Subject: Booster pump for our packaged water sets

We build pressure-boosting sets for apartment blocks and light industry, and want a vertical multistage centrifugal pump of our own, complete with electric motor. We expect to take 6,000 a year. It is a mid-priced product: cost matters, but so do years of continuous running.

At 18 m³/h of clean water it should add at least 60 m of head. The water reaches 90 °C. The casing must be good for 16 bar and pass a 24 bar test. The suction is always flooded. Sites must be able to vent the pump on filling and drain it in place before frost.

It has to drop into our existing pipework. The flanges are EN 1092-2 DN 50 PN 16, in one line, with faces 300 mm apart and their axis 90 mm above the floor. Four M12 anchors stand 215 mm apart across the pipe and 130 mm along it. Our frames leave 400 mm across the pipe and 1,200 mm of height, including any room for cooling air. Our hoist limits the dry mass to 125 kg.

The supply is three-phase, 400 V, 50 Hz. Plant rooms are damp and get hosed, so the motor must be IP55. Please keep the motor's mounting flange to IEC 60072, because our workshop fixtures fit it. Bearings should last 40,000 hours.

Fitters must be able to change the shaft seal and the hydraulic parts without breaking the pipe joints. Nobody should be able to touch a turning part without first using a tool.

Some sites bolt pumps to a solid floor, others to a sprung concrete plinth. We want no resonance at running speed on either.

# The design

## What the duty asks for

I rate the pump a little above the request, at 21 m³/h and 69 m. The water then takes 1,000 × 9.81 × 0.00583 × 69 = 3.9 kW. At an estimated 69% pump efficiency the shaft needs 5.7 kW, which is just over a 5.5 kW motor, so I take 7.5 kW with two poles. At 2,920 rpm its torque is 24.5 N m, and I allow 70 N m at starting.

Three other loads shape the design:

- **Pressure on the head.** On the 166 mm sealing diameter, 16 bar lifts with 1.6 × π/4 × 166² = 34.6 kN.
- **Impeller thrust.** I allow 1,550 N downward.
- **Lift at standstill.** Full line pressure on the seal's 23 mm step gives 1.6 × π/4 × 23² = 665 N upward. The thrust bearing must work both ways.

## Six stages, and a way back down

Impellers of 105 mm have a tip speed of 16.05 m/s. At 18 m³/h the water leaves the rim at 1.58 m/s. With a slip factor of 0.81 and a hydraulic efficiency of 0.76, one stage lifts 0.76 × 16.05 × (0.81 × 16.05 − 1.58/tan 27°)/9.81 = 12.3 m.

Both flanges are at the bottom, so the water has to come back from the top stage. It descends between the chamber stack and the outer sleeve. Round most of the chambers' rims, that ring has an area of π/4 × (162.5² − 138.1²) = 5,760 mm², so the water moves at about 1 m/s.

| Choice | Alternative | Why it loses |
|---|---|---|
| Six stages | Five | About 62 m at 18 m³/h, with hardly anything left for wear or a wrong efficiency estimate |
| Thin chambers inside one pressure sleeve | Cast stage casings bolted in a row | A pressure joint at every stage instead of two O-rings, and a separate return channel |
| Thrust taken in the motor's lower bearing | A bearing housing on the pump | More bearings and seals, and more height |
| Screw-in seal cartridge | Loose seal parts | Lapped faces are handled and set on site |

## Holding 16 bar with thin sheet

The sleeve is 2 mm thick and 1.75 mm at its turned ends. Its hoop stress there is 1.6 × 81.25/1.75 = 74 MPa, or 111 MPa on test. Four M12 staybolts clamp it between base and head. Each carries 8.7 kN at 16 bar and 13 kN on test, so they are tightened to 15 kN.

The chambers see only pressure differences, so most are 1 mm sheet. The first has no vanes under its floor to support it, and is 2 mm. The inlet part carries the whole pump head on its cone, and is also 2 mm. Two straps with disc springs draw the stack together, and four rubber studs in the head hold it on its seat.

## Keeping the shaft in place

The pump shaft is 16 mm, with four splines that drive the impellers. At its 12.5 mm core, 24.5 N m gives 16 × 24,500/(π × 12.5³) = 64 MPa, and the full 70 N m would give 183 MPa. Soft 316 twists for good at that, so a pump that jams may cost its shaft. This stays open: the bar must become cold-drawn 316 with a yield point above √3 × 183 = 317 MPa. A silicon carbide bearing, lubricated by the water, guides it above the first impeller.

A split coupling clamps both shafts. Two M10 screws at 25 kN each grip the 38 mm motor shaft up to 2 × 50,000 × 0.12 × 0.019 = 228 N m, so it needs no keyway. A 5 mm cross pin drives the pump shaft. Before clamping, the shaft is lifted 2.5 mm off its lower stop, which leaves another 2.5 mm above the impellers.

PTFE neck rings run round the impeller eyes with 0.4 mm play on the diameter. They float sideways, so the thin pressings need not be perfectly concentric.

A double-row 40 × 80 × 30.2 mm bearing takes thrust both ways. The upper 30 mm bearing only guides, and a wave washer loads it.

## Pieces, materials and processes

At 6,000 pumps a year there are 30,000 chambers of 1 mm sheet, 36,000 impellers and 252,000 return vanes. That pays for press tools and dies.

| Pieces | Material | Process | What it asks of the shape |
|---|---|---|---|
| Base, head, adapter, drive flange | Cast iron | Sand cast, machined | 1.5° draft, rounded inside corners, raised seats |
| Sleeve | Stainless 304 | Rolled, welded, ends turned | Extra diameter for the turned lands |
| Chambers, impellers, vanes, straps, guards | Stainless 304 | Stamped; impellers and vanes laser welded | Even thickness, bend radii |
| Staybolts, motor shaft | Steel C45 | Turned; shaft seats ground | Undercuts at ground shoulders |
| Pump shaft, seal body, seal sleeve | Stainless 316 | Turned, milled | Diameters that step one way |
| Wet bearing, seal faces | SiC | Pressed, fired, ground | Plain rings with open notches |
| Coupling halves | Ductile iron | Sand cast, bored as a pair | A core between the bores |
| Motor frame, end shield, cap, lid | Aluminium A380 | Die cast, machined | Fins parallel in each bank, for four slides |
| Rotor cage | Aluminium A380 | Die cast in the rotor core | Channelled end rings |
| Stator and rotor cores | Electrical steel M400-50A | Stamped, stacked | 0.5 mm laminations |
| Windings; slot insulation | Copper; polyester film | Wound; cut and creased | Three identical phases |
| Fan, fan cover | PP-GF30 | Injection moulded | Thin, even walls |
| Stack springs | EPDM | Moulded | Parting at the waist |
| Plugs, spacers | Stainless 304 | Turned | Plugs sized for hexagon bar |
| Neck rings | PTFE | Turned | Plain rings |
| Terminal board; links | BMC; brass | Moulded; stamped | Draft; flat strips |

Ball bearings, lip seals, O-rings, disc springs, circlips, thermistors, eye bolts and fasteners are bought.

## Building it from the base up

1. Weld the impellers and chambers. Thread them onto the pump shaft from the top stage down, then fit the inlet part and straps.
2. Set the stack in the base, lower the sleeve over it, add the head and tighten the staybolts crosswise.
3. Screw in the seal cartridge, insert the pin and fit the adapter.
4. Build the motor separately and bolt it on.
5. Lift the shaft 2.5 mm, clamp the coupling, fit guards and plugs, and test.

For service the same order runs backwards, and the base stays in the pipe.

## Verdict against the request

| Target | Verdict |
|---|---|
| 60 m at 18 m³/h | To be tested; calculated 74 m, and rated 69 m at 21 m³/h |
| 16 bar, 24 bar test, 90 °C | To be tested; cold, the sleeve's 111 MPa on test lies under 304's yield point of 210 MPa, and the staybolts' 15 kN exceeds the 13 kN. In hot water the sleeve outgrows cold staybolts by up to 280 × 0.000017 × 70 = 0.33 mm; the load that this adds to both has to be worked out before release |
| Flanges and anchors | Met: DN 50 PN 16, 300 mm apart, axis at 90 mm, flange holes of 19 mm as EN 1092-2 gives, and anchor holes at 215 × 130 mm |
| 400 mm across the pipe | Met: 351 mm over the eye bolts |
| 1,200 mm high | Met: 1,052 mm, plus 50 mm for air |
| 125 kg | Met by estimate: 113 kg, as a sum of the pieces |
| 400 V, IP55 | To be tested |
| IEC motor flange | Met: 300 mm, 230 mm spigot, holes on 265 mm |
| 40,000 h bearings | To be tested; estimate 52,000 h of rolling fatigue. The grease may give out sooner, so its life on an upright shaft must be worked out at running temperature |
| Service with pipes in place | Met: cartridge and stack lift out upward |
| Turning parts out of reach | To be tested with a probe; guards and fan cover are screwed on |
| Venting | Met: the head's roof lies 26 mm above its plate, and the vent plug's bore takes air up to 31.5 − 14 × sin 25° + 2 × cos 25° = 27.4 mm; a roof at 33 mm would keep about 6 mm of air above the seal faces. About 3 cm³ stays in the plug ports and round the cartridge's nose, at least 3 mm above the faces |
| Draining | Met: the drain plug alone would leave about 12 mm of water, so an M8 screw under each neck opens at the floor of the suction and of the discharge passage. Up to 65 − 59 = 6 mm stays in the flange mouths and on the floor round the well, and as much on each chamber's floor. It may stay: in freezing, 6 mm swells by 6 × 0.09 = 0.5 mm, and has at least 5 mm free above it |
| No resonance, solid floor | Missed |
| No resonance, sprung plinth | To be tested |
| Mid-range cost; 6,000 a year | Not costed |

The solid floor is the main weakness. The pump runs at 2,920/60 = 48.7 Hz, and I estimate that it rocks at 40 and 47 Hz when bolted down rigidly. It should stand on a damped plinth of about 1.5 times its own mass, with tied bellows in the pipes. For solid floors the feet need rubber mounts, soft enough to bring both frequencies well below 48.7 Hz, with tied bellows here too, and a base lower by their height to keep the axis at 90 mm; on a plinth, steel blocks of that height take their place. The mounts' stiffness and the rocking frequencies on the plinth have to be worked out, then the pump tested on both floors. Bellows alter your existing pipework, so I also need your answer on whether it can take them. The model below still lacks these mounts and the lower base, and must not be released without them.

A seal change also means lifting off the motor, which is the price of a coupling without a spacer. Finally, the A380 in the rotor cage casts well but conducts less than half as well as pure aluminium. That costs slip and heat, so the slip behind the 2,920 rpm needs working out, and the cage a purer aluminium if the speed falls short; the motor's efficiency class must wait for a type test.

design.py (build123d, millimetres) builds the pieces and their assembly, and ends with product, the parts list, where each made piece names the folder of its shop programs. Its other words: bodies: what moves as one, the first standing still; joins: how the copies of a body hold; joints: a tree, each at 0 in the pose drawn; flexible: thin and springy; stops: copies that meet at the end of a range; springs: their two ends; order: each copy with the way it comes from, and how far; show: about six seconds of the product at work; stands: false if it is held, hung or bolted down; mounted: what a wall, door or bench holds; comes_out: pulls right out; yearly: how many are made in a year; spec: the ratings, loads, sizes and flows of such a product; drives: what moves each axis; tools: tool points with their payload; harnesses: wires and cables with their ends, holds and runs, cut to length; tolerances: datums, sizes and fits that matter, by piece. Part 1 of 5:

FILE: design.py
"""Vertical multistage in-line centrifugal pump: DN 50, six stages, 21 m3/h at 69 m, with its 7.5 kW two-pole motor."""

import math

from build123d import *


# ---------------------------------------------------------------- sand castings
DRAFT, CAST_R = 1.5, 3  # degrees from the parting, and the radius of inside corners
SLOPE = math.tan(math.radians(DRAFT))
SEAT_PAD = 1  # the machined seats of nuts and plugs stand proud of the cast skin
LEAD_IN = 1  # depth of the 30 degree mouth of a seat
LEAD_OUT = LEAD_IN * math.tan(math.radians(30))

# ---------------------------------------------------------------- die castings and mouldings
DIE_DRAFT, CORE_DRAFT, SHUT_OFF = 1, 2, 3  # degrees on outer faces, in pockets, and where a die's halves meet
DIE_SLOPE = math.tan(math.radians(DIE_DRAFT))

# ---------------------------------------------------------------- base
PORT_Z = 90
PORT_SPAN = 300  # suction at -y, discharge at +y
FLANGE_D, FLANGE_T = 165, 25  # EN 1092-2 DN 50 PN 16/25, flat face
FLANGE_PCD, FLANGE_HOLE, FLANGE_EDGE = 125, 19, 1
MOUTH_D, MOUTH_DEPTH = 62, 22
PASSAGE_D = 50
NECK_D, FLANGE_HUB_D, FLANGE_HUB_H = 78, 92, 5
BASE_H, BASE_HALF, BASE_CORNER_R = 145, 93, 11
BASE_WALL, BASE_FLOOR = 8, 11
FOOT_L, FOOT_W, FOOT_T, FOOT_R = 252, 158, 23, 18
FOOT_HOLES, FOOT_HOLE = (215, 130), 13.5
FOOT_RELIEF_W, FOOT_RELIEF_H = 86, 4
ARCH_W, ARCH_TOP_W, ARCH_H = 154, 130, 44
WELL_D, THROAT_R = 58, 4  # the well under the first impeller, and the inside of the bend that leads to it
BEND_Y, BEND_Z = -WELL_D / 2 - THROAT_R, PORT_Z + PASSAGE_D / 2 + THROAT_R
BEND_FOOT, BEND_WAIST = (-30, 30), (-7, 38)  # the iron round the bend: centre and radius on the floor and at the ports
DUCT_Y, DUCT_WEB = -25, 44  # the iron round the suction passage, which joins the floor to the roof
WELL_SEAT_D, WELL_SEAT_Z, WELL_SEAT_DEPTH = 72.2, 120, 5
WELL_TOP = WELL_SEAT_Z + WELL_SEAT_DEPTH
GALLERY_D, GALLERY_FLOOR_Z, GALLERY_ROOF_Z = 158, 59, 121  # the discharge gallery round the well
STOP_RIB_X, STOP_RIB_GAP, STOP_RIB_TOP = -54, 29.5, 130  # two ribs take one of the stack's lugs between them, against the water's swirl
DRAIN_Z, DRAIN_X, DRAIN_BOSS_W = 82, 97, 38
DRAIN_DUCT_X, DRAIN_DUCT_D, DRAIN_WAY_D = 77, 25, 10  # a duct across the gallery lets the one port drain the suction side too
NECK_DRAIN_Y, NECK_DRAIN_Z, NECK_DRAIN_D, NECK_DRAIN_SEAT_D = 105.5, 52, 8, 15  # a screw under each neck lets out what stays below that port

# ---------------------------------------------------------------- sleeve and staybolts
SLEEVE_D = 166
SLEEVE_T, SLEEVE_L, SLEEVE_Z = 2, 280, 132
SLEEVE_STOCK, SLEEVE_LAND, SLEEVE_RUN_OUT = 0.25, 14.5, 1.5  # the shell is rolled so much larger a side, and a land at each end is turned to size through the seam
SHELL_R = SLEEVE_D / 2 + SLEEVE_STOCK
SLEEVE_LEAD, SLEEVE_LEAD_L, SLEEVE_NOSE_R, SLEEVE_BLEND_R = 0.8, 3, 0.3, 3  # a rounded 15 degree ramp that starts inside the O-ring's bore
SLEEVE_SEAT_D = SLEEVE_D + 0.2
SLEEVE_CORD, SLEEVE_GROOVE_W, SLEEVE_RING_IN = 3, 4, 6.5  # O-ring, its groove, and its distance from the sleeve's end
SLEEVE_GROOVE_D = SLEEVE_D + 1.6 * SLEEVE_CORD
STAY_XY, STAY_D, STAY_TOP = 74, 12, 461
STAY_IN, STAY_THREAD, STAY_TAP, STAY_EDGE = 20, 30, 24, 1.2  # threads in the base and under the nut
STAY_HOLE, STAY_PAD_D = 13.5, 26
STAY_L = STAY_TOP - BASE_H + STAY_IN

# ---------------------------------------------------------------- head; heights from the top of its plate
HEAD_Z = 443
PLATE_T, PLATE_HALF, PLATE_CORNER_R = 29, 102, 18
SKIRT_D, SKIRT_DROP, SKIRT_EDGE = 192, 45, 5
DOME_R, DOME_DROP = 101, 53  # a sphere about a point under the plate
DOME_H, DOME_BOSS_D, DOME_WALL, DOME_ROOF = 47, 59, 9.5, 26  # the roof lies under the top of the vent plug's bore, so that its air can leave
LEDGE_D, LEDGE_BORE, LEDGE_DROP = 160, 128, 10
LEG_OUT_R, LEG_IN_R, LEG_ANGLE, LEG_H = 98, 65, 28.5, 154
LEG_WALL, LEG_RIB, LEG_POCKET_W, LEG_SILL, LEG_CAP = 8, 6, 23, 28, 20
STOOL_D, STOOL_T, STOOL_EDGE = 230, 13, 0.8
STOOL_TOP = LEG_H + STOOL_T
STOOL_BORE = 122
PLUG_SEAT, PLUG_TILT, PLUG_BOSS_D, PLUG_BOSS_DRAFT = (76, 31.5), 25, 33, 8
LABEL, LABEL_Z, LABEL_CORNER_R, LABEL_PIN_ANGLE, LABEL_HOLE = (52, 74, 0.5), 80, 3, 12, 3  # the rating plate on the far leg
SLEEVE_END = SLEEVE_Z + SLEEVE_L - HEAD_Z
ADAPTER_Z = HEAD_Z + STOOL_TOP
ADAPTER_T, ADAPTER_BORE = 17, 108
ADAPTER_SCREWS, ADAPTER_TAP = (154, 54), 22
ADAPTER_SINK, ADAPTER_SINK_D = 6.2, 18  # the screws' heads lie under the floor of the spigot's recess
PILOT_D, PILOT_H = STOOL_BORE - 0.08, 6

# ---------------------------------------------------------------- plugs: ISO 228 G1/2
G_HALF, G_HALF_PITCH, G_HALF_DRILL = 20.96, 1.814, 19
PORT_TAP, DRAIN_DEPTH, FILL_DEPTH = 18, 22, 38
PLUG_AF, PLUG_HEAD, PLUG_SEAT_D = 24, 8, 29
PLUG_L, PLUG_NECK_D, PLUG_NECK_L, PLUG_CORD = 14, 17.5, 3.4, 2.5
PLUG_RING_SEAT_D = PLUG_NECK_D + 1.6 * PLUG_CORD
STEM_L, STEM_RING_Z, STEM_NECK_D, STEM_SEAT_DEPTH = 32, -26.5, 10, 35  # the drain plug's stem shuts that duct off from the gallery
STEM_SEAT_D = STEM_NECK_D + 1.6 * PLUG_CORD
VALVE_NOSE_D, VALVE_NOSE_H = 15, 3
VALVE_TOP = PLUG_HEAD + VALVE_NOSE_H
VALVE_D, VALVE_PITCH, VALVE_TAP, VALVE_SEAT_DROP, VALVE_BORE = 10, 1, 14, 7, 4
VALVE_AF, VALVE_HEAD, VALVE_OUT = 10, 6, 19
VALVE_L = VALVE_SEAT_DROP + VALVE_OUT
VALVE_TIP_D, VALVE_THREAD_Z, VALVE_NECK_D, VALVE_NECK_L = 7, 8, 8.4, 2
VALVE_WAY_D, VALVE_WAY_Z, VALVE_CROSS_D, VALVE_CROSS_Z = 3, 2.5, 2.5, 4.2

# ---------------------------------------------------------------- coupling guards
GUARD_T, GUARD_FOOT, GUARD_H = 0.8, 26, 125.5
GUARD_WING = 7  # degrees that each edge reaches behind a leg: a catch of 2.8 a side
GUARD_SCREWS, GUARD_EAR_W = (76, 126), 10  # two ears are screwed up into the stool's flange
GUARD_ROOT, GUARD_RELIEF = 1.8, 1.5  # the slots beside a tab: degrees short of the leg, and width
GUARD_TAB_Z, GUARD_TAB_H, GUARD_TAB_L = 49, 30, 10.5
GUARD_NOTCH_R, GUARD_SCORE_Z = 23, 46.5
GUARD_CORNER_R = 20  # clears the fillets of the legs

# ---------------------------------------------------------------- chamber stack; heights from the underside of a chamber
STAGES, STAGE_PITCH, STACK_Z = 6, 44, 146
SHEET = 1
CHAMBER_D, SOCKET_H, SOCKET_PLAY = 136, 6, 0.05
CHAMBER_HOLE, CHAMBER_BEND_R = 58, 2
INLET_T, INLET_SPIGOT_D, INLET_CONE = 2, WELL_SEAT_D - 0.2, (7.5, 21.5)  # the cone bears the whole head of the pump
BOTTOM_T = 2  # the first chamber has no vanes under its floor, which bears a stage's 0.145 MPa alone, at about 90 MPa
BOTTOM_Z = STACK_Z + SHEET - BOTTOM_T
DIFFUSER_H, DIFFUSER_HOLE, DIFFUSER_HOLES = 20, 11, 28
DIFFUSER_RIM_D = LEDGE_D - 0.3  # the rim centres the top of the stack in the head
DIFFUSER_Z = STACK_Z + STAGES * STAGE_PITCH
VANES, VANE_H = 7, 13
VANE = (30, 80, 62, 15)  # inner radius and angle, outer radius and angle
VANE_PLATE_D, VANE_PLATE_BORE, VANE_PLATE_H = 108, 22, 5.5
IMPELLER_D, EYE_D, EYE_H, EYE_BEND_R = 105, 56, 17.5, 4
SHROUD_ANGLE = 10  # the passage narrows toward the rim, so that the water keeps its speed
SHROUD_SLOPE = math.tan(math.radians(SHROUD_ANGLE))
NECK_SHEET, NECK_CUP_D, NECK_CUP_H = 0.8, 70, 8.2
NECK_RING_D, NECK_RING_H, NECK_PLAY = 66, 4.5, 0.4
NECK_RING = (NECK_RING_D, EYE_D + NECK_PLAY, NECK_RING_H, 0.4)  # outside, bore, length, chamfer
RETAINER_D, RETAINER_BORE, RETAINER_Z, RETAINER_SPLIT = 68, 60, 5.6, (37, 53)  # the split lies between two angles
TONGUES, TONGUE_W, TONGUE_WINDOW = 4, 6, (9, 1.2)
BLADES, BLADE_Z, BLADE_H = 6, 16, 10  # the heights hold at the rim
BLADE = (20, 26, 52, 27)  # inlet radius and angle, outlet radius and angle
BLADE_SWEEP, BLADE_LAG = 45, 12  # the inlet edge leans back from the hub: its angle, and the degrees of arc that it takes off at the rim's level
HUB_Z, HUB_T = BLADE_Z + BLADE_H, 1.5
JOURNAL_D, JOURNAL_L, BUSH_D, BUSH_L = 23, 15, 29, 10
BUSH_CUP_D, BUSH_PLAY, BUSH_END_PLAY = 42, 0.15, 0.2  # the bush is keyed and shut in, so that heat neither loosens nor strains it
BUSH_KEY_R, BUSH_KEY_W, FLUSH_GROOVE_D = 12.3, 5, 1.6
SPACER_D, SPACER_L, TOP_SPACER_L, SPACER_EDGE = 21, STAGE_PITCH - HUB_T, 14, 0.3
CLAMP_WASHER_D, CLAMP_WASHER_H, CLAMP_WASHER_BORE, CLAMP_WASHER_FLOOR = 24, 9, 10.5, 3.5
STRAP_W, STRAP_T, STRAP_X, STRAP_Z, STRAP_HOLE = 20, 3, 70.3, 119, 6.4
STRAP_SLOT_Z, STRAP_SLOT_H, STRAP_BOLT_X, STRAP_LIP, STRAP_HOOK_L = 7, 7, 61, 8, 13
STRAP_DRAW = 2  # the gap between foot and lug, across which the springs draw the seven sockets home
STRAP_SPRINGS = 7  # with the bolt's shoulder tight on the foot, they are pressed 1.25 of 2.45, and pull 0.5 kN; the stack may be 0.6 long or short
LUG_T, LUG_W, LUG_GAP, LUG_HOLE = 2.5, 17, 21.5, 8.5
LUG_Z = STRAP_Z - STRAP_DRAW - LUG_T
STACK_SPRING_D, STACK_SPRING_H, STACK_SPRING_R, STACK_SPRING_POCKET = 10, 13, 73, 8

# ---------------------------------------------------------------- pump shaft, seal and coupling
SHAFT_D, SHAFT_Z, SHAFT_L, SHAFT_THREAD_L = 16, 149, 395, 19
SHAFT_THREAD, SHAFT_NECK_D, SHAFT_NECK_L = 10, 7.8, 3
SHAFT_BORE = SHAFT_D + 0.1
SHAFT_FLOAT = STAGE_PITCH - VANE_H - SHEET - HUB_Z - HUB_T  # uncoupled, the shaft lifts so far from where it runs
SPLINES, SPLINE_W, SPLINE_ROOT_R, SPLINE_RUN_OUT_R = 4, 4, 6.25, 12.5
SPLINE_KEY_W, SPLINE_KEY_R = SPLINE_W - 0.1, SPLINE_ROOT_R + 0.15
BUSH, JOURNAL = (BUSH_D, JOURNAL_D, BUSH_L, 0.7), (JOURNAL_D - 0.08, SHAFT_BORE, JOURNAL_L, 0.4)  # outside, bore, length, chamfer
TOP_SPACER_Z = DIFFUSER_Z - STAGE_PITCH + HUB_Z + HUB_T
SPLINE_L = TOP_SPACER_Z + 1.5 - SHAFT_Z
STOP_WIRE, STOP_RECESS = 1.6, 2.5  # DIN 7993 A16
STOP_RING_Z = TOP_SPACER_Z + TOP_SPACER_L - STOP_RECESS + STOP_WIRE / 2
PIN_D, PIN_L, PIN_Z = 5, 26, 534
SEAL_Z = HEAD_Z + DOME_H  # the seal's heights count from here
SEAL_AF, SEAL_HEX_H, SEAL_THREAD, SEAL_PITCH, SEAL_THREAD_L = 50, 7, 36, 1.5, 14
SEAL_HEX_D, SEAL_MOUTH_D, SEAL_MOUTH_L, SEAL_PILOT_L = 55, 37, 6, 2
SEAL_NECK_D, SEAL_NECK_END = SEAL_MOUTH_D - 1.6 * PLUG_CORD, SEAL_PILOT_L + PLUG_NECK_L
SEAL_NOSE_D, SEAL_NOSE_L, NOSE_FINGER_H, SEAL_POCKET_D, SEAL_BORE = 33.6, 22.5, 4, 30.2, 21.5
SEAL_CORD, SEAL_GROOVE_W, SEAL_EDGE = 2, 2.7, 0.3
SHAFT_GROOVE_D = SHAFT_D + 1.6 * SEAL_CORD
SEAL_FACE_Z, SEAL_RING_D, SEAL_TRACK_D, SEAL_TRACK_H = -24, 32.6, 27, 1.5
SEAT_D, SEAT_H, SEAT_STEP, SEAT_RIM_H, FACE_H = 29.6, 12, 3, 5, 12
SEAL_WASHER_D, SEAL_WASHER_BORE, SEAL_WASHER_T = 29.4, 23.3, 1.5
SEAL_SLEEVE_D, SEAL_SLEEVE_Z, SEAL_SLEEVE_FOOT = 20, -60, 8
BALANCE_D, BALANCE_L = 23, 30.5  # the sleeve's step lets only three quarters of the water's pressure close the faces
FACE_BORE, FACE_RECESS_D = BALANCE_D + 0.4, BALANCE_D + 1.6 * SEAL_CORD
FACE_BORE_L = SEAL_SLEEVE_Z + BALANCE_L + SHAFT_FLOAT - SEAL_FACE_Z + FACE_H
SEAL_SPRING_D, SEAL_SPRING_WIRE, SEAL_SPRING_FREE = 28.5, 2, 27.5
SEAL_SPRING_Z = SEAL_SLEEVE_Z + SEAL_SLEEVE_FOOT
SEAL_SPRING_L = SEAL_FACE_Z - FACE_H - SEAL_WASHER_T - SEAL_SPRING_Z
DRIVER_D, DRIVER_BORE, DRIVER_LIP, DRIVER_H, FINGER_W, FINGER_H = 33, 30, 2, 19, 5, 8
DRIVER_FIT = 0.08  # over a straight knurl on the sleeve's foot, which is drawn smooth
COLLAR_D, COLLAR_Z, COLLAR_H = 32, 9.5, 10
COLLAR = (COLLAR_D, SEAL_SLEEVE_D + 0.1, COLLAR_H, 0.5)
SET_SCREWS, SET_SCREW_D, SET_SCREW_HOLE = 3, 5, 5.2
SEAL_SLEEVE_L = COLLAR_Z + COLLAR_H - SEAL_SLEEVE_Z
COUPLING_Z, COUPLING_H, COUPLING_GAP = 516, 78, 2
COUPLING_LOW_D, COUPLING_D, COUPLING_STEP = 62, 82, 29
COUPLING_SCREWS, COUPLING_SEAT, COUPLING_SINK_D = [(17, 13), (27.5, 56)], 11, 18
COUPLING_RELIEF_D, COUPLING_RELIEF_Z, COUPLING_RELIEF_W = 42, 26.5, 9
PIN_HOLE, PIN_HOLE_DEPTH = PIN_D + 0.1, PIN_L / 2 + 0.5

# ---------------------------------------------------------------- drive flange: IEC 60072 FF265 (132 B5); heights from its seat
MOTOR_Z = ADAPTER_Z + ADAPTER_T
MOTOR_FLANGE_D, MOTOR_FLANGE_T, MOTOR_PCD = 300, 12.5, 265
SPIGOT_D, SPIGOT_H = 230, 4
MOTOR_HOLE = 14.5
MOTOR_SCREW_SINK, MOTOR_SINK_D = 7, 20  # the screws go down into the adapter, and their heads lie flush
ADAPTER_FLOOR = ADAPTER_T - SPIGOT_H - 0.5
BELL_D, BELL_TOP_D, BELL_H = 227, 221, 97
BELL_BORE, BELL_MOUTH, SPIGOT_BORE, WEB_Z, WEB_T, WEB_FALL = 212, 200, 214, 9, 7, 4.5
HUB_D, HUB_NOSE_D = 112, 76
TIE_R, TIE_LUG_R, TIE_LUG_W = 122, 132, 25
TIE_SINK, TIE_SINK_D = 16, 13.5
RIB_ANGLES, RIB_T, RIB_R, RIB_H = (30, 60), 5, 147, 37
WEEP_ANGLE, WEEP_Z, WEEP_D, WEEP_SINK_D = -14, 14, 6, 10  # the drain for condensate
WEEP_PAD_R, WEEP_PAD_W, WEEP_PAD_H = 114.5, 20, 17.5
WEEP_DEPTH, WEEP_PLUG_D, WEEP_PLUG_HEAD, WEEP_PLUG_L = 13, 8, 1.5, 7
LOW_BEARING, LOW_BEARING_Z = (40, 80, 30.2), 15  # 3208-2RS: one row takes the impellers' thrust, the other the lift of the casing's pressure
LOW_BALL_D, LOW_BALLS, LOW_ROWS = 11.11, 12, (-6.8, 6.8)
LOW_SEAL, LOW_SEAL_Z = (40, 62, 7), 2
CAP_D, CAP_WALL, CAP_T, CAP_PCD = 112, 5, 10, 97
HUB_TOP = LOW_BEARING_Z + LOW_BEARING[2] - 0.2  # the cap meets the outer ring first, and springs down onto the hub

# ---------------------------------------------------------------- motor frame; heights from its lower face
FRAME_Z = MOTOR_Z + BELL_H
FRAME_D, FRAME_H = 219, 251
FRAME_BAND_D, FRAME_BAND_H = 219.6, 15  # a band at the foot of the barrel flares out to the drive flange
REGISTER_H, REGISTER_EDGE, REGISTER_PLAY = 5, 0.8, 0.06
FIN_PITCH, FIN_TIP, FIN_RISE, FIN_EDGE_R = 12, 2.4, 7, 1
FRONT_FINS, SIDE_FINS = 11, 13
END_FIN_TIP, MIDDLE_FIN_TIP = 3.5, 4.5
INNER_FIN_PITCH = 11  # keeps the metal round the eye bolts thin
FIN_HALF = 130
EAR_W, EAR_T, NUT_ROOM = 23, 7.5, 16
EYE_Z, EYE_X, EYE_BOSS_D = 124, 130.5, 21
SPARE_BOSS_Z, SPARE_BOSS_Y, SPARE_BOSS_D = 83.5, 131, 21
POCKET_LUG_X, POCKET_LUG_Y, POCKET_LUG_Z, POCKET_LUG, POCKET = 74, 113, 233, (28, 24), (21, 15.5)
SHIELD_SCREW_R, SHIELD_BOSS, SHIELD_TAP, EYE_TAP = 114.5, (10.5, 19.5), 16, 19.5
FRAME_RUN_ON = 2  # no drill runs further past its tap: behind the eyes, its point stays 1.5 short of the stator's seat

# ---------------------------------------------------------------- terminal box
BOX_Z, BOX_Y = 161, 120
BOX_W, BOX_H, BOX_WALL, BOX_R = 176, 99, 3.5, 3
BOX_BACK = 73
KNOCKOUT_X, KNOCKOUT_Y, KNOCKOUT_PITCH = 90.5, 101, 40
KNOCKOUT_D = 25.5  # where the web breaks: the clearance hole of an EN 62444 M25 gland
KNOCKOUT_GROOVE, KNOCKOUT_DEPTH, KNOCKOUT_LEAN = 2.5, 2.7, 0.2
KNOCKOUT_PAD = (82, 93)  # its height at the rim and at the back
NUT_BAY, NUT_BAY_R = 78, 2  # a bay behind each pad leaves a wall of 4, so that a gland's thread reaches through its lock nut
LID_BACK, LID_FRONT = (183, 108), (181, 101)
LID_SKIRT, LID_RISE, LID_CROWN_R = 45, 38, 325
LID_WALL, LID_SKIRT_WALL, LID_TAP, EARTH_TAP, BOARD_TAP = 2.5, 2, 20, 13, 10.5
LID_SCREWS, LID_EAR_D, LID_EAR_T, LID_BOSS_D = (104, 114), 12, 9, 10
LID_GAP, LID_REBATE = 1.2, 1.4  # the lid stops on its bosses so far above the rim, and the gasket's seat is sunk into it
GASKET_T, GASKET_LAP = 4, 0.5  # sponge, squeezed by 35 %; it laps the rim out to the skirts
LID_Y = BOX_Y + LID_GAP
BOARD, BOARD_Y, BOARD_SCREW_X, BOARD_EAR_T = (44, 68, 12), 116, 31, 7
BOARD_SINK, BOARD_SINK_D = 3, 10.6  # the earthed heads of its screws lie 9.5 under the leads' lugs
STUD_PITCH, STUD_SINK, BARRIER_T, BARRIER_H = 22, 7, 2.5, 5  # set in star, the links pass over the barriers
STRIP_X, STRIP_Z, STRIP_SINK, STRIP_PILOT, SHELF_RIM = -58, -13, 1, 1.8, 3  # the thermistors' terminals
LINK_W, LINK_T = 10, 1
LEAD_WINDOW_X, LEAD_WINDOW_Z, LEAD_WINDOW = 49, 20, (18, 36)
EARTH_X, EARTH_Y, EARTH_Z = 68, 101, -28
SADDLE_W, SADDLE_L, SADDLE_H = 13, 11, 6

# ---------------------------------------------------------------- stator and rotor
CORE_Z, CORE_L = 740, 140
STATOR_D, STATOR_BORE, AIR_GAP = 210, 114, 0.5
SLOTS, SLOT_MOUTH, SLOT_ROUNDING, LINER_T, LINER_CUFF = 36, 3, 0.35, 0.3, 4
WEDGE_T, WEDGE_LIP_R = 0.35, 64  # the wedge's legs lap the liner by 6
LINER_L = CORE_L + 2 * LINER_CUFF
SLOT = (58.5, 5.6, 78, 9)  # inner radius and width, outer radius and width
PHASE_ANGLES = {"U": 120, "V": 240, "W": 0}  # the field turns anticlockwise, seen from above
COILS, COIL_SPAN = 3, 15  # a group: coils over 13, 15 and 17 slots, one round the other; a phase has two groups, and so two poles
GROUP_PITCH = 180 // len(PHASE_ANGLES)
COIL_W, COIL_H, COIL_PITCH, COIL_EDGE_R, COIL_BEND_R, CROSSOVER_D = 9, 12, 12.8, 2, 7.5, 4
COIL_R, COIL_LAP = 78, 9.8  # the six groups' heads lap like shingles: each winds outward by so much in a group's pitch, so that all phases are alike
COIL_STRAIGHT, COIL_KNEE, COIL_HEAD_Z = 5, 19, 21  # from the end of the core
COIL_HEAD_H = (COILS - 1) * COIL_PITCH + COIL_H
SEPARATOR_T, SEPARATOR_REACH = 0.35, 105  # in degrees from the middle of a group, past its inner end
LACING_W, LACING_T, LACING_STITCHES = 2, 0.5, 12
THERMISTOR_W, THERMISTOR_T, THERMISTOR_L = 4.5, 2.5, 12
THERMISTOR_ANGLES, TAPE_ANGLE = (190, 260, 190), 225  # one on each phase, its wires toward the tape that gathers them
BARS, SKEW = 28, 360 / SLOTS  # the bars twist by one slot of the stator, against cogging and whine
BAR = (36, 3, 55.5, 7)
END_RING_D, END_RING_BORE, END_RING_H, END_RING_LEAN = 111.6, 54, 20, 0.6
END_RING_FLOOR, END_RING_RIM, END_RING_CORNER_R = 7, 6, 1.5  # each ring is cored to a channel, so that it freezes without voids
WAFTERS, WAFTER, WAFTER_H, WAFTER_EDGE_R, CAGE_ROOT_R = 10, (22, 3), 23, 1, 0.5  # fins and pegs stand on the channel's floor
PEG_D, PEG_H, PEG_HEAD = 5, 10, (10, 2.3)  # the head, across and high, of a peg that is riveted over a balancing washer
WAFTER_R = (END_RING_D + END_RING_BORE) / 4
ROTOR_BORE, SHAFT_COLLAR_D = 44, 48
BEARING_FIT = 0.01  # the middle of k6, on the diameter
CORE_FIT, STATOR_FIT = 0.06, 0.2  # shrink fits of the rotor core and of the frame, which loses 0.1 when it runs hot
STATOR_PIN_Z = 135  # up the frame, under the terminal board
SHAFT_END_D, SHAFT_END_L = 38, 80  # IEC 132 shaft end, plain: the clamp coupling takes no key
UNDERCUT_W, UNDERCUT_DEPTH = 2.5, 0.3  # DIN 509 E, at the ground shoulders
REGISTER_R = (STATOR_D - REGISTER_PLAY) / 2

# ---------------------------------------------------------------- end shield and fan; heights from the frame's top
SHIELD_Z = FRAME_Z + FRAME_H
SHIELD_T, SHIELD_EAR_T, SHIELD_HUB_D, SHIELD_HUB_DROP = 4, 6, 72, 16
SHIELD_EAR_D, SHIELD_RIBS, SHIELD_RIB_T = 14, 8, 3
ARM_W, ARM_T, ARM_L, ARM_H, ARM_BOSS_L, ARM_TAP = 10.3, 5.5, 95, 12, 22, 15.5
CORNER_GAP = 1.5  # between the corner webs and the fan cover
TOP_BEARING, TOP_BEARING_Z = (30, 62, 16), -13  # 6206
TOP_BALL_D, TOP_BALLS = 9.53, 9
WAVE_D, WAVE_BORE, WAVE_T, WAVE_H = 61.6, 52.3, 0.7, 2.8
TOP_SEAL, TOP_SEAL_Z = (30, 47, 7), 8.5
SHIELD_ROOF, SHIELD_TOP = TOP_BEARING_Z + TOP_BEARING[2] + WAVE_H, TOP_SEAL_Z + TOP_SEAL[2] + 0.5
FAN_Z, FAN_D, FAN_H, FAN_BLADES, FAN_WALL, FAN_ROOT_R = 18, 180, 40, 7, 2.5, 0.8
FAN_BORE, FAN_FLAT, FAN_HUB_D, FAN_HUB_H, FAN_DISH = 25, 11, 31, 28, 8
FAN_RING_D, FAN_RING_T, FAN_GATE_D = 50, 1.5, 4

# ---------------------------------------------------------------- fan cover
COVER_Z, COVER_H, COVER_CHAMFER, COVER_EDGE_R = 968, 84, 6.5, 4
COVER_HALF, COVER_CORNER_XY, COVER_CORNER_R, COVER_DRAFT = 134, 84, 32, 1
COVER_WALL = 2.5
COVER_SCREW_Y, COVER_SCREW_Z = 71, 14
GRILLE_R, GRILLE_PITCH, GRILLE_SLOT, GRILLE_RINGS, GRILLE_SPOKES = 22, 9.5, 6, 7, 12
SPOKE_W, SPOKE_RIB, SPOKE_TAPER, GRILLE_CORNER_R = 5, (1.6, 11), 0.32, 1.5  # the ribs keep a leaning hand's 200 N off the fan

# ---------------------------------------------------------------- standard parts, by thread
PITCH = {5: 0.8, 6: 1, 8: 1.25, 10: 1.5, 12: 1.75}
TAP_DRILL = {5: 4.2, 6: 5, 10: 8.5, 12: 10.2}
CLEARANCE = {5: 5.5, 6: 6.6, 8: 9, 10: 11}
DRILL_POINT, TWIST_POINT, TAP_EDGE = 140, 118, 0.2  # the points of carbide and of high-speed steel drills
HEXAGON = {5: (8, 3.5, 4.7), 6: (10, 4, 5.2), 8: (13, 5.3, 6.8), 10: (16, 6.4, 8.4), 12: (18, 7.5, 10.8)}  # across flats, head, nut
CAP_HEAD = {6: (10, 6, 5), 8: (13, 8, 6), 10: (16, 10, 8)}  # ISO 4762: across, high, key
LOW_HEAD = {10: (16, 6, 7), 12: (18, 7, 8)}  # DIN 7984
PAN_HEAD = {2.2: (4.2, 1.8), 5: (9.5, 3.7)}
SPRING_WASHER, SEALING_RING = (10, 5.3, 0.5), (10, 6.2, 1)  # DIN 137 M5, pressed flat, and DIN 7603 A6: outside, bore, thick
NECK_DRAIN_RING = (11.4, 8.2, 1)  # DIN 7603 A8
WELD_NUT = (10, 5)  # DIN 928 M6: across flats and high
SHOULDER, SHOULDER_HEAD, SHOULDER_THREAD = (8, 12), (13, 5.5, 4), (2.6, 11)  # ISO 7379 M6: across and long; across, high, key; from and to
DISC_SPRING = (16, 8.2, 0.9)  # DIN 2093 A, 1.25 high when free: outside, bore, thick
DISC_H = (SHOULDER[1] - STRAP_DRAW - LUG_T) / STRAP_SPRINGS
WASHER = {5: (5.3, 10, 1), 6: (6.4, 12, 1.6), 12: (13, 24, 2.5)}
CIRCLIP = {25: (23.9, 1.2, 3, 4.4, 2, 4.2), 40: (37.5, 1.75, 4.4, 6, 2.5, 5.6)}  # DIN 471: groove, thick, back, lug, hole, gap
STRIP, STRIP_PITCH, STRIP_HOLE, STRIP_BODY_H = (15, 16.5, 13), 8, 2.7, 6.4  # terminal strip, two poles of 2.5 mm2
STRIP_TUBE, STRIP_WIRE_Z, STRIP_SCREW, STRIP_SCREW_Y = (4.4, 2.8, 12.5), 3.4, (2.5, 4, 1.75), 4.2  # outside, bore, length; thread, head, its height
DRIVE_PIN = (2.5, 6, 4.4, 1.5)  # ISO 8746: shank, length, head, its height
SPRING_PIN = (4, 16, 0.8, 0.5)  # ISO 8752: diameter, length, wall, slot
EYE_THREAD_L, EYE_OUTER, EYE_INNER, EYE_COLLAR_D = 17, 45, 25, 25  # DIN 580 M10

UP = (Align.CENTER, Align.CENTER, Align.MIN)
DOWN = (Align.CENTER, Align.CENTER, Align.MAX)
OUTWARD = (Align.MIN, Align.CENTER, Align.MIN)
CUT, FLIP = Mode.SUBTRACT, Rot(180, 0, 0)


# ================================================================ sketches that several pieces use
def outline(*corners, plane=Plane.XZ):
    """A closed outline through corners (u, v), or (u, v, radius) where it is rounded."""
    with BuildSketch(plane) as sketch:
        Polygon(*[corner[:2] for corner in corners], align=None)
        for u, v, *radius in corners:
            if radius:
                fillet(sketch.vertices().sort_by_distance((u, v, 0))[0], radius[0])
    return sketch.sketch


def sheet_outline(thickness, *path, plane=Plane.XZ):
    """The section of a formed sheet: path is its middle line, with the inside radius at each bend."""
    points = [Vector(*p[:2]) for p in path]
    ways = [(b - a).normalized() for a, b in zip(points, points[1:])]
    sides = {1: [], -1: []}
    for given, point, before, after in zip(path, points, [ways[0], *ways], [*ways, ways[-1]]):
        mitre = Vector(-before.Y - after.Y, before.X + after.X) * (thickness / 2 / (1 + before.dot(after)))
        for side, corners in sides.items():
            corner = point + mitre * side
            outside = side * before.cross(after).Z < 0
            corners.append((corner.X, corner.Y, *[radius + thickness * outside for radius in given[2:]]))
    return outline(*sides[-1], *sides[1][::-1], plane=plane)


def bow_radius(half, corner_xy, corner_r):
    """The radius of the sides of a bowed square."""
    rise = half - corner_xy
    return (rise**2 + corner_xy**2 - corner_r**2) / (2 * (rise - corner_r))


def bowed_square(half, corner_xy, corner_r, z=0):
    """A square whose sides bow out to half and run smoothly into round corners about (corner_xy, corner_xy)."""
    centre, corner = Vector(half - bow_radius(half, corner_xy, corner_r), 0), Vector(corner_xy, corner_xy)
    blend = corner + (corner - centre).normalized() * corner_r
    side = [Vector(blend.X, -blend.Y), Vector(half, 0), blend]
    nose = [blend, corner + corner.normalized() * corner_r, Vector(blend.Y, blend.X)]
    with BuildSketch(Plane.XY.offset(z)) as sketch:
        with BuildLine():
            for angle in range(0, 360, 90):
                for arc in (side, nose):
                    ThreePointArc(*[point.rotate(Axis.Z, angle) for point in arc])
        make_face()
    return sketch.sketch


def cover_outline(inset, z=0):
    return bowed_square(COVER_HALF - inset, COVER_CORNER_XY, COVER_CORNER_R - inset, z)


def polar(radius, angle):
    return radius * math.cos(math.radians(angle)), radius * math.sin(math.radians(angle))


def sector(inner, outer, start, end, z=0):
    """A piece of a ring, between two radii and two angles."""
    with BuildSketch(Plane.XY.offset(z)) as sketch:
        with BuildLine():
            rim = CenterArc((0, 0), outer, start, end - start)
            bore = CenterArc((0, 0), inner, start, end - start)
            Line(rim @ 0, bore @ 0)
            Line(rim @ 1, bore @ 1)
        make_face()
    return sketch.sketch


def vane_arc(inner, inner_angle, outer, outer_angle):
    """The one arc that meets both radii at their blade angles: its centre's distance from the shaft, its radius, and its two ends."""
    lean_in, lean_out = polar(inner, inner_angle)[0], polar(outer, outer_angle)[0]
    radius = (outer**2 - inner**2) / (2 * (lean_out - lean_in))
    centre = math.sqrt(outer**2 + radius**2 - 2 * radius * lean_out)
    ends = [math.degrees(math.acos((r**2 - centre**2 - radius**2) / (2 * centre * radius))) for r in (outer, inner)]
    return centre, radius, *ends


def slot_outlines(slot, count, inset=0):
    """The tapered slots of a core."""
    inner, narrow, outer, wide = slot
    corners = [(inner + inset, narrow / 2 - inset, SLOT_ROUNDING * narrow - inset), (outer - inset, wide / 2 - inset, SLOT_ROUNDING * wide - inset)]
    one = outline(*[(x, -y, r) for x, y, r in corners], *corners[::-1], plane=Plane.XY)
    with BuildSketch() as sketch:
        with PolarLocations(0, count):
            add(one)
    return sketch.sketch


def hexagon_bevel(across_flats, z, way):
    """The 30 degree chamfer of a hexagon's corners, from its face at z; way is 1 if the hexagon lies above that face."""
    flat, corner = across_flats / 2 - 0.1, across_flats * 0.6
    return [(flat, z), (corner, z + way * (corner - flat) * math.tan(math.radians(30)))]


def hexagon(across_flats, height):
    """A hexagon on z = 0 with its corners chamfered at both ends."""
    with BuildPart() as head:
        with BuildSketch():
            RegularPolygon(across_flats / 2, 6, major_radius=False)
        extrude(amount=height)
        revolve(outline((0, 0), *hexagon_bevel(across_flats, 0, 1), *hexagon_bevel(across_flats, height, -1)[::-1], (0, height)), Axis.Z, mode=Mode.INTERSECT)
    return head.part


def turned(*corners):
    """The solid of an outline about z."""
    with BuildPart() as part:
        revolve(outline(*corners), Axis.Z)
    return part.part


def drilled_depth(d, depth, run_on=math.inf):
    return depth + min(2 * PITCH[d], run_on)


def drill_point(d, z, angle=DRILL_POINT):
    """The end of a hole that is drilled from above, and has its full diameter down to z."""
    return [(d / 2, z), (0, z - d / 2 / math.tan(math.radians(angle / 2)))]


def tapped_hole(d, depth, run_on=math.inf):
    """A blind thread under z = 0, with the drilled hole that runs on below it."""
    return turned((0, 0), (d / 2, 0), (d / 2, -depth), (TAP_DRILL[d] / 2, -depth), *drill_point(TAP_DRILL[d], -drilled_depth(d, depth, run_on)))


def boss(d, height, draft=DIE_DRAFT):
    """Its top, d across, is z = 0."""
    return turned((0, 0), (d / 2, 0), (d / 2 + height * math.tan(math.radians(draft)), -height), (0, -height))


def pad(size, height, radius=0, draft=DIE_DRAFT):
    """A four-sided boss."""
    grow = height * math.tan(math.radians(draft))
    with BuildPart() as block:
        with BuildSketch(Plane.XY.offset(-height)) as foot:
            Rectangle(size[0] + 2 * grow, size[1] + 2 * grow)
            if radius:
                fillet(foot.vertices(), radius + grow)
        extrude(amount=height, taper=draft)
    return block.part


def tube(outer, bore, length, edge=0.0):
    with BuildPart() as ring:
        Cylinder(outer / 2, length, align=UP)
        Cylinder(bore / 2, length, align=UP, mode=CUT)
        if edge:
            chamfer(ring.edges().filter_by(GeomType.CIRCLE), edge)
    return ring.part


# ================================================================ places that several pieces share
STAY_PLACES = GridLocations(2 * STAY_XY, 2 * STAY_XY, 2, 2).locations
FOOT_PLACES = GridLocations(*FOOT_HOLES, 2, 2).locations
SUCTION, DISCHARGE = [Rot(0, 0, turn) * Pos(0, -PORT_SPAN / 2, PORT_Z) * Rot(90, 0, 0) for turn in (0, 180)]
FLANGE_PLACES = PolarLocations(FLANGE_PCD / 2, 4, 45).locations
DRAIN_PORT = Pos(DRAIN_X + SEAT_PAD, 0, DRAIN_Z) * Rot(0, 90, 0)
NECK_DRAINS = [Pos(0, y, NECK_DRAIN_Z) * FLIP for y in (-NECK_DRAIN_Y, NECK_DRAIN_Y)]
FILL_PORT, VENT_PORT = [Rot(0, 0, turn) * Pos(0, -PLUG_SEAT[0], PLUG_SEAT[1]) * Rot(90 - PLUG_TILT, 0, 0) for turn in (0, 180)]
ADAPTER_PLACES = GridLocations(*ADAPTER_SCREWS, 2, 2).locations
MOTOR_PLACES = PolarLocations(MOTOR_PCD / 2, 4, 45).locations
DISC_PLACES = [Pos(0, 0, -(k + 1) * DISC_H) if k % 2 else Pos(0, 0, -k * DISC_H) * FLIP for k in range(STRAP_SPRINGS)]  # in series
GUARD_PLACES = GridLocations(*GUARD_SCREWS, 2, 2).locations
LABEL_PLACE = Pos(0, 0, LABEL_Z) * Rot(0, 0, 180)
LABEL_PINS = [Rot(0, 0, hand * LABEL_PIN_ANGLE) * Pos(LEG_OUT_R, 0) * Rot(0, 90, 0) for hand in (-1, 1)]
WEEP_PORT = Rot(0, 0, WEEP_ANGLE) * Pos(WEEP_PAD_R, 0, WEEP_Z) * Rot(0, 90, 0)
TIE_PLACES = PolarLocations(TIE_R, 4).locations
CAP_PLACES = PolarLocations(CAP_PCD / 2, 4, 45).locations
SHIELD_PLACES = PolarLocations(SHIELD_SCREW_R, 4).locations
SPRING_PLACES = PolarLocations(STACK_SPRING_R, 4, 45).locations
SET_SCREW_WAYS = [Rot(0, 0, 30 + k * 360 / SET_SCREWS) * Rot(0, 90, 0) for k in range(SET_SCREWS)]
BOTH_SIDES = [Rot(0, 0, 0), Rot(0, 0, 180)]
FLAT_SIDE = Rot(0, 0, -90)  # of the motor's shaft, under the fan
BOX_FACE = Pos(0, 0, BOX_Z) * Rot(90, 0, 0)  # on the motor's axis; its z points out through the lid
BANKS = [Rot(0, 0, turn) * Rot(90, 0, 0) for turn in range(0, 360, 90)]  # z points out along the fins, y up
EYE_PLACES = [side * Pos(EYE_X, 0, EYE_Z) * Rot(0, 90, 0) for side in BOTH_SIDES]
SPARE_BOSS = BANKS[0] * Pos(0, SPARE_BOSS_Z, SPARE_BOSS_Y)
STATOR, STATOR_PIN = Pos(0, 0, CORE_Z) * Rot(0, 0, 180 / SLOTS), BANKS[0] * Pos(0, STATOR_PIN_Z, FRAME_D / 2)
# the balancing machine says which pegs take washers, up to three on each; the two that offset the fan's flat are drawn
WEIGHT_PLACES = [FLAT_SIDE * Pos(WAFTER_R, 0, CORE_L + END_RING_FLOOR), FLAT_SIDE * Pos(-WAFTER_R, 0, -END_RING_FLOOR) * FLIP]
CORE_PIN = STATOR.inverse() * Pos(0, 0, FRAME_Z) * STATOR_PIN  # the same place, from the stator core's origin
KNOCKOUTS = [side * Pos(KNOCKOUT_X, y, KNOCKOUT_Y) * Rot(0, 90, 0) for side in BOTH_SIDES for y in (-KNOCKOUT_PITCH / 2, KNOCKOUT_PITCH / 2)]
LID_PLACES = GridLocations(*LID_SCREWS, 2, 2).locations
STUD_PLACES = GridLocations(STUD_PITCH, STUD_PITCH, 2, 3).locations
BOARD_PLACES = GridLocations(2 * BOARD_SCREW_X, 0, 2, 1).locations
STRIP_PLACE = Pos(STRIP_X, STRIP_Z, BOARD_EAR_T - STRIP_SINK)
STRIP_POLES = [place * Pos(0, 0, STRIP_WIRE_Z) * Rot(90, 0, 0) for place in GridLocations(STRIP_PITCH, 0, 2, 1)]
STRIP_SCREW_PLACES = GridLocations(STRIP_PITCH, 2 * STRIP_SCREW_Y, 2, 2).locations
FRAME_THREADS = [(10, EYE_TAP, [*EYE_PLACES, SPARE_BOSS]), (6, SHIELD_TAP, [Pos(0, 0, FRAME_H) * place for place in SHIELD_PLACES]),
                 (5, LID_TAP, [BOX_FACE * Pos(0, 0, LID_Y) * place for place in LID_PLACES]), (5, EARTH_TAP, [BOX_FACE * Pos(EARTH_X, EARTH_Z, EARTH_Y)]),
                 (5, BOARD_TAP, [BOX_FACE * Pos(0, 0, BOARD_Y) * place for place in BOARD_PLACES])]  # size, depth, places
COVER_BOW = bow_radius(COVER_HALF, COVER_CORNER_XY, COVER_CORNER_R)
COVER_SCREW_ANGLE = math.degrees(math.asin(COVER_SCREW_Y / COVER_BOW))
COVER_SIDES = [side * Pos(COVER_HALF - COVER_BOW, 0) * Rot(0, 0, hand * COVER_SCREW_ANGLE) * Pos(COVER_BOW, 0) for side in BOTH_SIDES for hand in (-1, 1)]
COVER_PLACES = [side * Rot(0, 90 - COVER_DRAFT, 0) * Pos(-COVER_SCREW_Z, 0) for side in COVER_SIDES]
ARM_PLACES = [Pos(0, 0, COVER_Z - SHIELD_Z) * place * Pos(0, 0, 0.5 - COVER_WALL) for place in COVER_PLACES]


# ================================================================ turned outlines, as (radius, height)
SLEEVE_FOOT = [(SHELL_R - SLEEVE_T, 0), (SLEEVE_D / 2 - SLEEVE_LEAD, 0, SLEEVE_NOSE_R), (SLEEVE_D / 2, SLEEVE_LEAD_L, SLEEVE_BLEND_R), (SLEEVE_D / 2, SLEEVE_LAND),
               (SHELL_R, SLEEVE_LAND + SLEEVE_RUN_OUT)]
SLEEVE_TOP = [(r, SLEEVE_L - z, *radius) for r, z, *radius in SLEEVE_FOOT]
PLUG_SHANK = [(G_HALF / 2 - 1.2, -PLUG_L), (G_HALF / 2, 1.2 - PLUG_L), (G_HALF / 2, 0)]
STEM_R = STEM_SEAT_D / 2 - 0.1
PLUG_STEM = [(STEM_R - LEAD_OUT, -STEM_L), (STEM_R, LEAD_IN - STEM_L), (STEM_R, -PLUG_L)]
VALVE_NOSE = [(VALVE_NOSE_D / 2 - 0.8, VALVE_TOP), (VALVE_NOSE_D / 2, VALVE_TOP - 0.8), (VALVE_NOSE_D / 2, PLUG_HEAD)]
VALVE_SHANK = [(VALVE_BORE / 2 - 1, -1), (VALVE_TIP_D / 2, (VALVE_TIP_D - VALVE_BORE) / 2), (VALVE_TIP_D / 2, VALVE_THREAD_Z - (VALVE_D - VALVE_TIP_D) / 2),
               (VALVE_D / 2, VALVE_THREAD_Z), (VALVE_D / 2, VALVE_L - VALVE_HEAD)]
HEAD_SLEEVE_SEAT = [(SLEEVE_SEAT_D / 2 + LEAD_OUT, -SKIRT_DROP), (SLEEVE_SEAT_D / 2, LEAD_IN - SKIRT_DROP), (SLEEVE_SEAT_D / 2, SLEEVE_END),
                    (LEDGE_D / 2 + LEAD_OUT, SLEEVE_END), (LEDGE_D / 2, SLEEVE_END + LEAD_IN), (LEDGE_D / 2, -LEDGE_DROP), (LEDGE_BORE / 2, -LEDGE_DROP)]

STOOL_RIM = [(STOOL_D / 2 - STOOL_EDGE, STOOL_TOP), (STOOL_D / 2, STOOL_TOP - STOOL_EDGE), (STOOL_D / 2, LEG_H + 2.2), (STOOL_D / 2 - 0.7, LEG_H + 0.7)]
STOOL_MOUTH = [(STOOL_BORE / 2 + STOOL_EDGE, STOOL_TOP), (STOOL_BORE / 2, STOOL_TOP - STOOL_EDGE), (STOOL_BORE / 2, LEG_H)]
HEAD_SEAL_MOUTH = [(SEAL_MOUTH_D / 2 + LEAD_OUT, DOME_H), (SEAL_MOUTH_D / 2, DOME_H - LEAD_IN), (SEAL_MOUTH_D / 2, DOME_H - SEAL_MOUTH_L),
                   (SEAL_THREAD / 2, DOME_H - SEAL_MOUTH_L - 0.5)]
ADAPTER_UNDERSIDE = [(PILOT_D / 2 - STOOL_EDGE, -PILOT_H), (PILOT_D / 2, STOOL_EDGE - PILOT_H), (PILOT_D / 2, 0), (MOTOR_FLANGE_D / 2 - 2, 0), (MOTOR_FLANGE_D / 2, 2)]
ADAPTER_RIM = [(MOTOR_FLANGE_D / 2 - 1, ADAPTER_T), (MOTOR_FLANGE_D / 2, ADAPTER_T - 1)]
ADAPTER_RECESS = [(SPIGOT_D / 2 + 0.5, ADAPTER_T), (SPIGOT_D / 2, ADAPTER_T - 0.5), (SPIGOT_D / 2, ADAPTER_FLOOR), (ADAPTER_BORE / 2, ADAPTER_FLOOR)]
STOP_SEAT = [((SHAFT_BORE + STOP_WIRE) / 2 + SPACER_EDGE, TOP_SPACER_L), ((SHAFT_BORE + STOP_WIRE) / 2, TOP_SPACER_L - SPACER_EDGE),
             ((SHAFT_BORE + STOP_WIRE) / 2, TOP_SPACER_L - STOP_RECESS), (SHAFT_BORE / 2, TOP_SPACER_L - STOP_RECESS)]
CLAMP_WASHER_NOSE = [(CLAMP_WASHER_D / 2 - 2, 0), (CLAMP_WASHER_D / 2, 2)]
CLAMP_WASHER_CUP = [(SHAFT_BORE / 2, CLAMP_WASHER_H), (SHAFT_BORE / 2, CLAMP_WASHER_FLOOR), (CLAMP_WASHER_BORE / 2, CLAMP_WASHER_FLOOR)]
SHAFT_FOOT = [(SHAFT_THREAD / 2 - 1, 0), (SHAFT_THREAD / 2, 1), (SHAFT_THREAD / 2, SHAFT_THREAD_L), (SHAFT_D / 2 - 0.5, SHAFT_THREAD_L), (SHAFT_D / 2, SHAFT_THREAD_L + 0.5)]
SHAFT_TIP = [(SHAFT_D / 2 - 0.8, SHAFT_L), (SHAFT_D / 2, SHAFT_L - 2)]
SEAL_BODY_SHANK = [(SEAL_NOSE_D / 2, -SEAL_NOSE_L), (SEAL_NOSE_D / 2, -SEAL_THREAD_L - 1.2), (SEAL_THREAD / 2, -SEAL_THREAD_L), (SEAL_THREAD / 2, -SEAL_PILOT_L - 0.5),
                   (SEAL_MOUTH_D / 2 - 0.04, 0.3 - SEAL_PILOT_L), (SEAL_MOUTH_D / 2 - 0.04, 0)]
SEAL_POCKET = [(SEAL_POCKET_D / 2 + 0.4, -SEAL_NOSE_L), (SEAL_POCKET_D / 2 + 0.4, NOSE_FINGER_H - SEAL_NOSE_L), (SEAL_POCKET_D / 2, NOSE_FINGER_H + LEAD_IN - SEAL_NOSE_L),
               (SEAL_POCKET_D / 2, SEAL_FACE_Z + SEAT_H), (SEAL_BORE / 2, SEAL_FACE_Z + SEAT_H)]
DRIVER_SEAT_R = (DRIVER_BORE + DRIVER_FIT) / 2
SEAL_SLEEVE_SKIN = [(SEAL_SLEEVE_D / 2 - 0.5, SEAL_SLEEVE_L), (SEAL_SLEEVE_D / 2, SEAL_SLEEVE_L - 1.2), (SEAL_SLEEVE_D / 2, BALANCE_L),
                    (BALANCE_D / 2 - 0.6, BALANCE_L), (BALANCE_D / 2, BALANCE_L - 1.5), (BALANCE_D / 2, SEAL_SLEEVE_FOOT),
                    (DRIVER_SEAT_R - 0.5, SEAL_SLEEVE_FOOT), (DRIVER_SEAT_R, SEAL_SLEEVE_FOOT - 1), (DRIVER_SEAT_R, DRIVER_LIP), (DRIVER_D / 2, DRIVER_LIP), (DRIVER_D / 2, 0)]
SPIGOT_FIT_R, LOW_SEAT_R, LOW_SEAL_R, LOW_SEAL_TOP = (SPIGOT_D - REGISTER_PLAY) / 2, LOW_BEARING[1] / 2, LOW_SEAL[1] / 2, LOW_SEAL_Z + LOW_SEAL[2]
BELL_FOOT = [(SPIGOT_FIT_R - REGISTER_EDGE, -SPIGOT_H), (SPIGOT_FIT_R, REGISTER_EDGE - SPIGOT_H), (SPIGOT_FIT_R, 0), (MOTOR_FLANGE_D / 2 - 1, 0), (MOTOR_FLANGE_D / 2, 1),
             (MOTOR_FLANGE_D / 2, MOTOR_FLANGE_T - 1), (MOTOR_FLANGE_D / 2 - 1, MOTOR_FLANGE_T)]
BELL_REGISTER = [(REGISTER_R, BELL_H), (REGISTER_R, BELL_H + REGISTER_H - REGISTER_EDGE), (REGISTER_R - REGISTER_EDGE, BELL_H + REGISTER_H)]
BELL_BEARING_SEAT = [(LOW_SEAT_R + REGISTER_EDGE, HUB_TOP), (LOW_SEAT_R, HUB_TOP - REGISTER_EDGE), (LOW_SEAT_R, LOW_BEARING_Z), (LOW_SEAT_R - 5, LOW_BEARING_Z),
                     (LOW_SEAT_R - 5, LOW_SEAL_TOP + 3), (LOW_SEAL_R - 3.5, LOW_SEAL_TOP + 3), (LOW_SEAL_R - 3.5, LOW_SEAL_TOP)]
BELL_SEAL_SEAT = [(LOW_SEAL_R + LEAD_OUT, LOW_SEAL_Z - LEAD_IN), (LOW_SEAL_R, LOW_SEAL_Z), (LOW_SEAL_R, LOW_SEAL_TOP)]
WEEP_SEAT = [(d / 2, (d - WEEP_SINK_D) / 2 / math.tan(math.radians(TWIST_POINT / 2))) for d in (WEEP_PLUG_D, WEEP_D + 0.3)]
CORE_TOP = CORE_Z + CORE_L - FRAME_Z
FRAME_CORE_SEAT = [(STATOR_D / 2 + REGISTER_EDGE, 0), (STATOR_D / 2, REGISTER_EDGE), (STATOR_D / 2, CORE_TOP), (STATOR_D / 2 - 1, CORE_TOP), (STATOR_D / 2 - 1, CORE_TOP + 12)]
FRAME_TOP_BORE = [(STATOR_D / 2 + REGISTER_EDGE, FRAME_H), (STATOR_D / 2, FRAME_H - REGISTER_EDGE), (STATOR_D / 2, CORE_TOP + 14), FRAME_CORE_SEAT[-1]]
TOP_SEAT_R, TOP_SEAL_R = TOP_BEARING[1] / 2, TOP_SEAL[1] / 2
SHIELD_REGISTER = [(REGISTER_R - REGISTER_EDGE, -REGISTER_H), (REGISTER_R, REGISTER_EDGE - REGISTER_H), (REGISTER_R, 0)]
SHIELD_BEARING_SEAT = [(TOP_SEAT_R + REGISTER_EDGE, -SHIELD_HUB_DROP), (TOP_SEAT_R, REGISTER_EDGE - SHIELD_HUB_DROP), (TOP_SEAT_R, SHIELD_ROOF),
                       (TOP_SEAL_R - 2.5, SHIELD_ROOF), (TOP_SEAL_R - 2.5, TOP_SEAL_Z)]
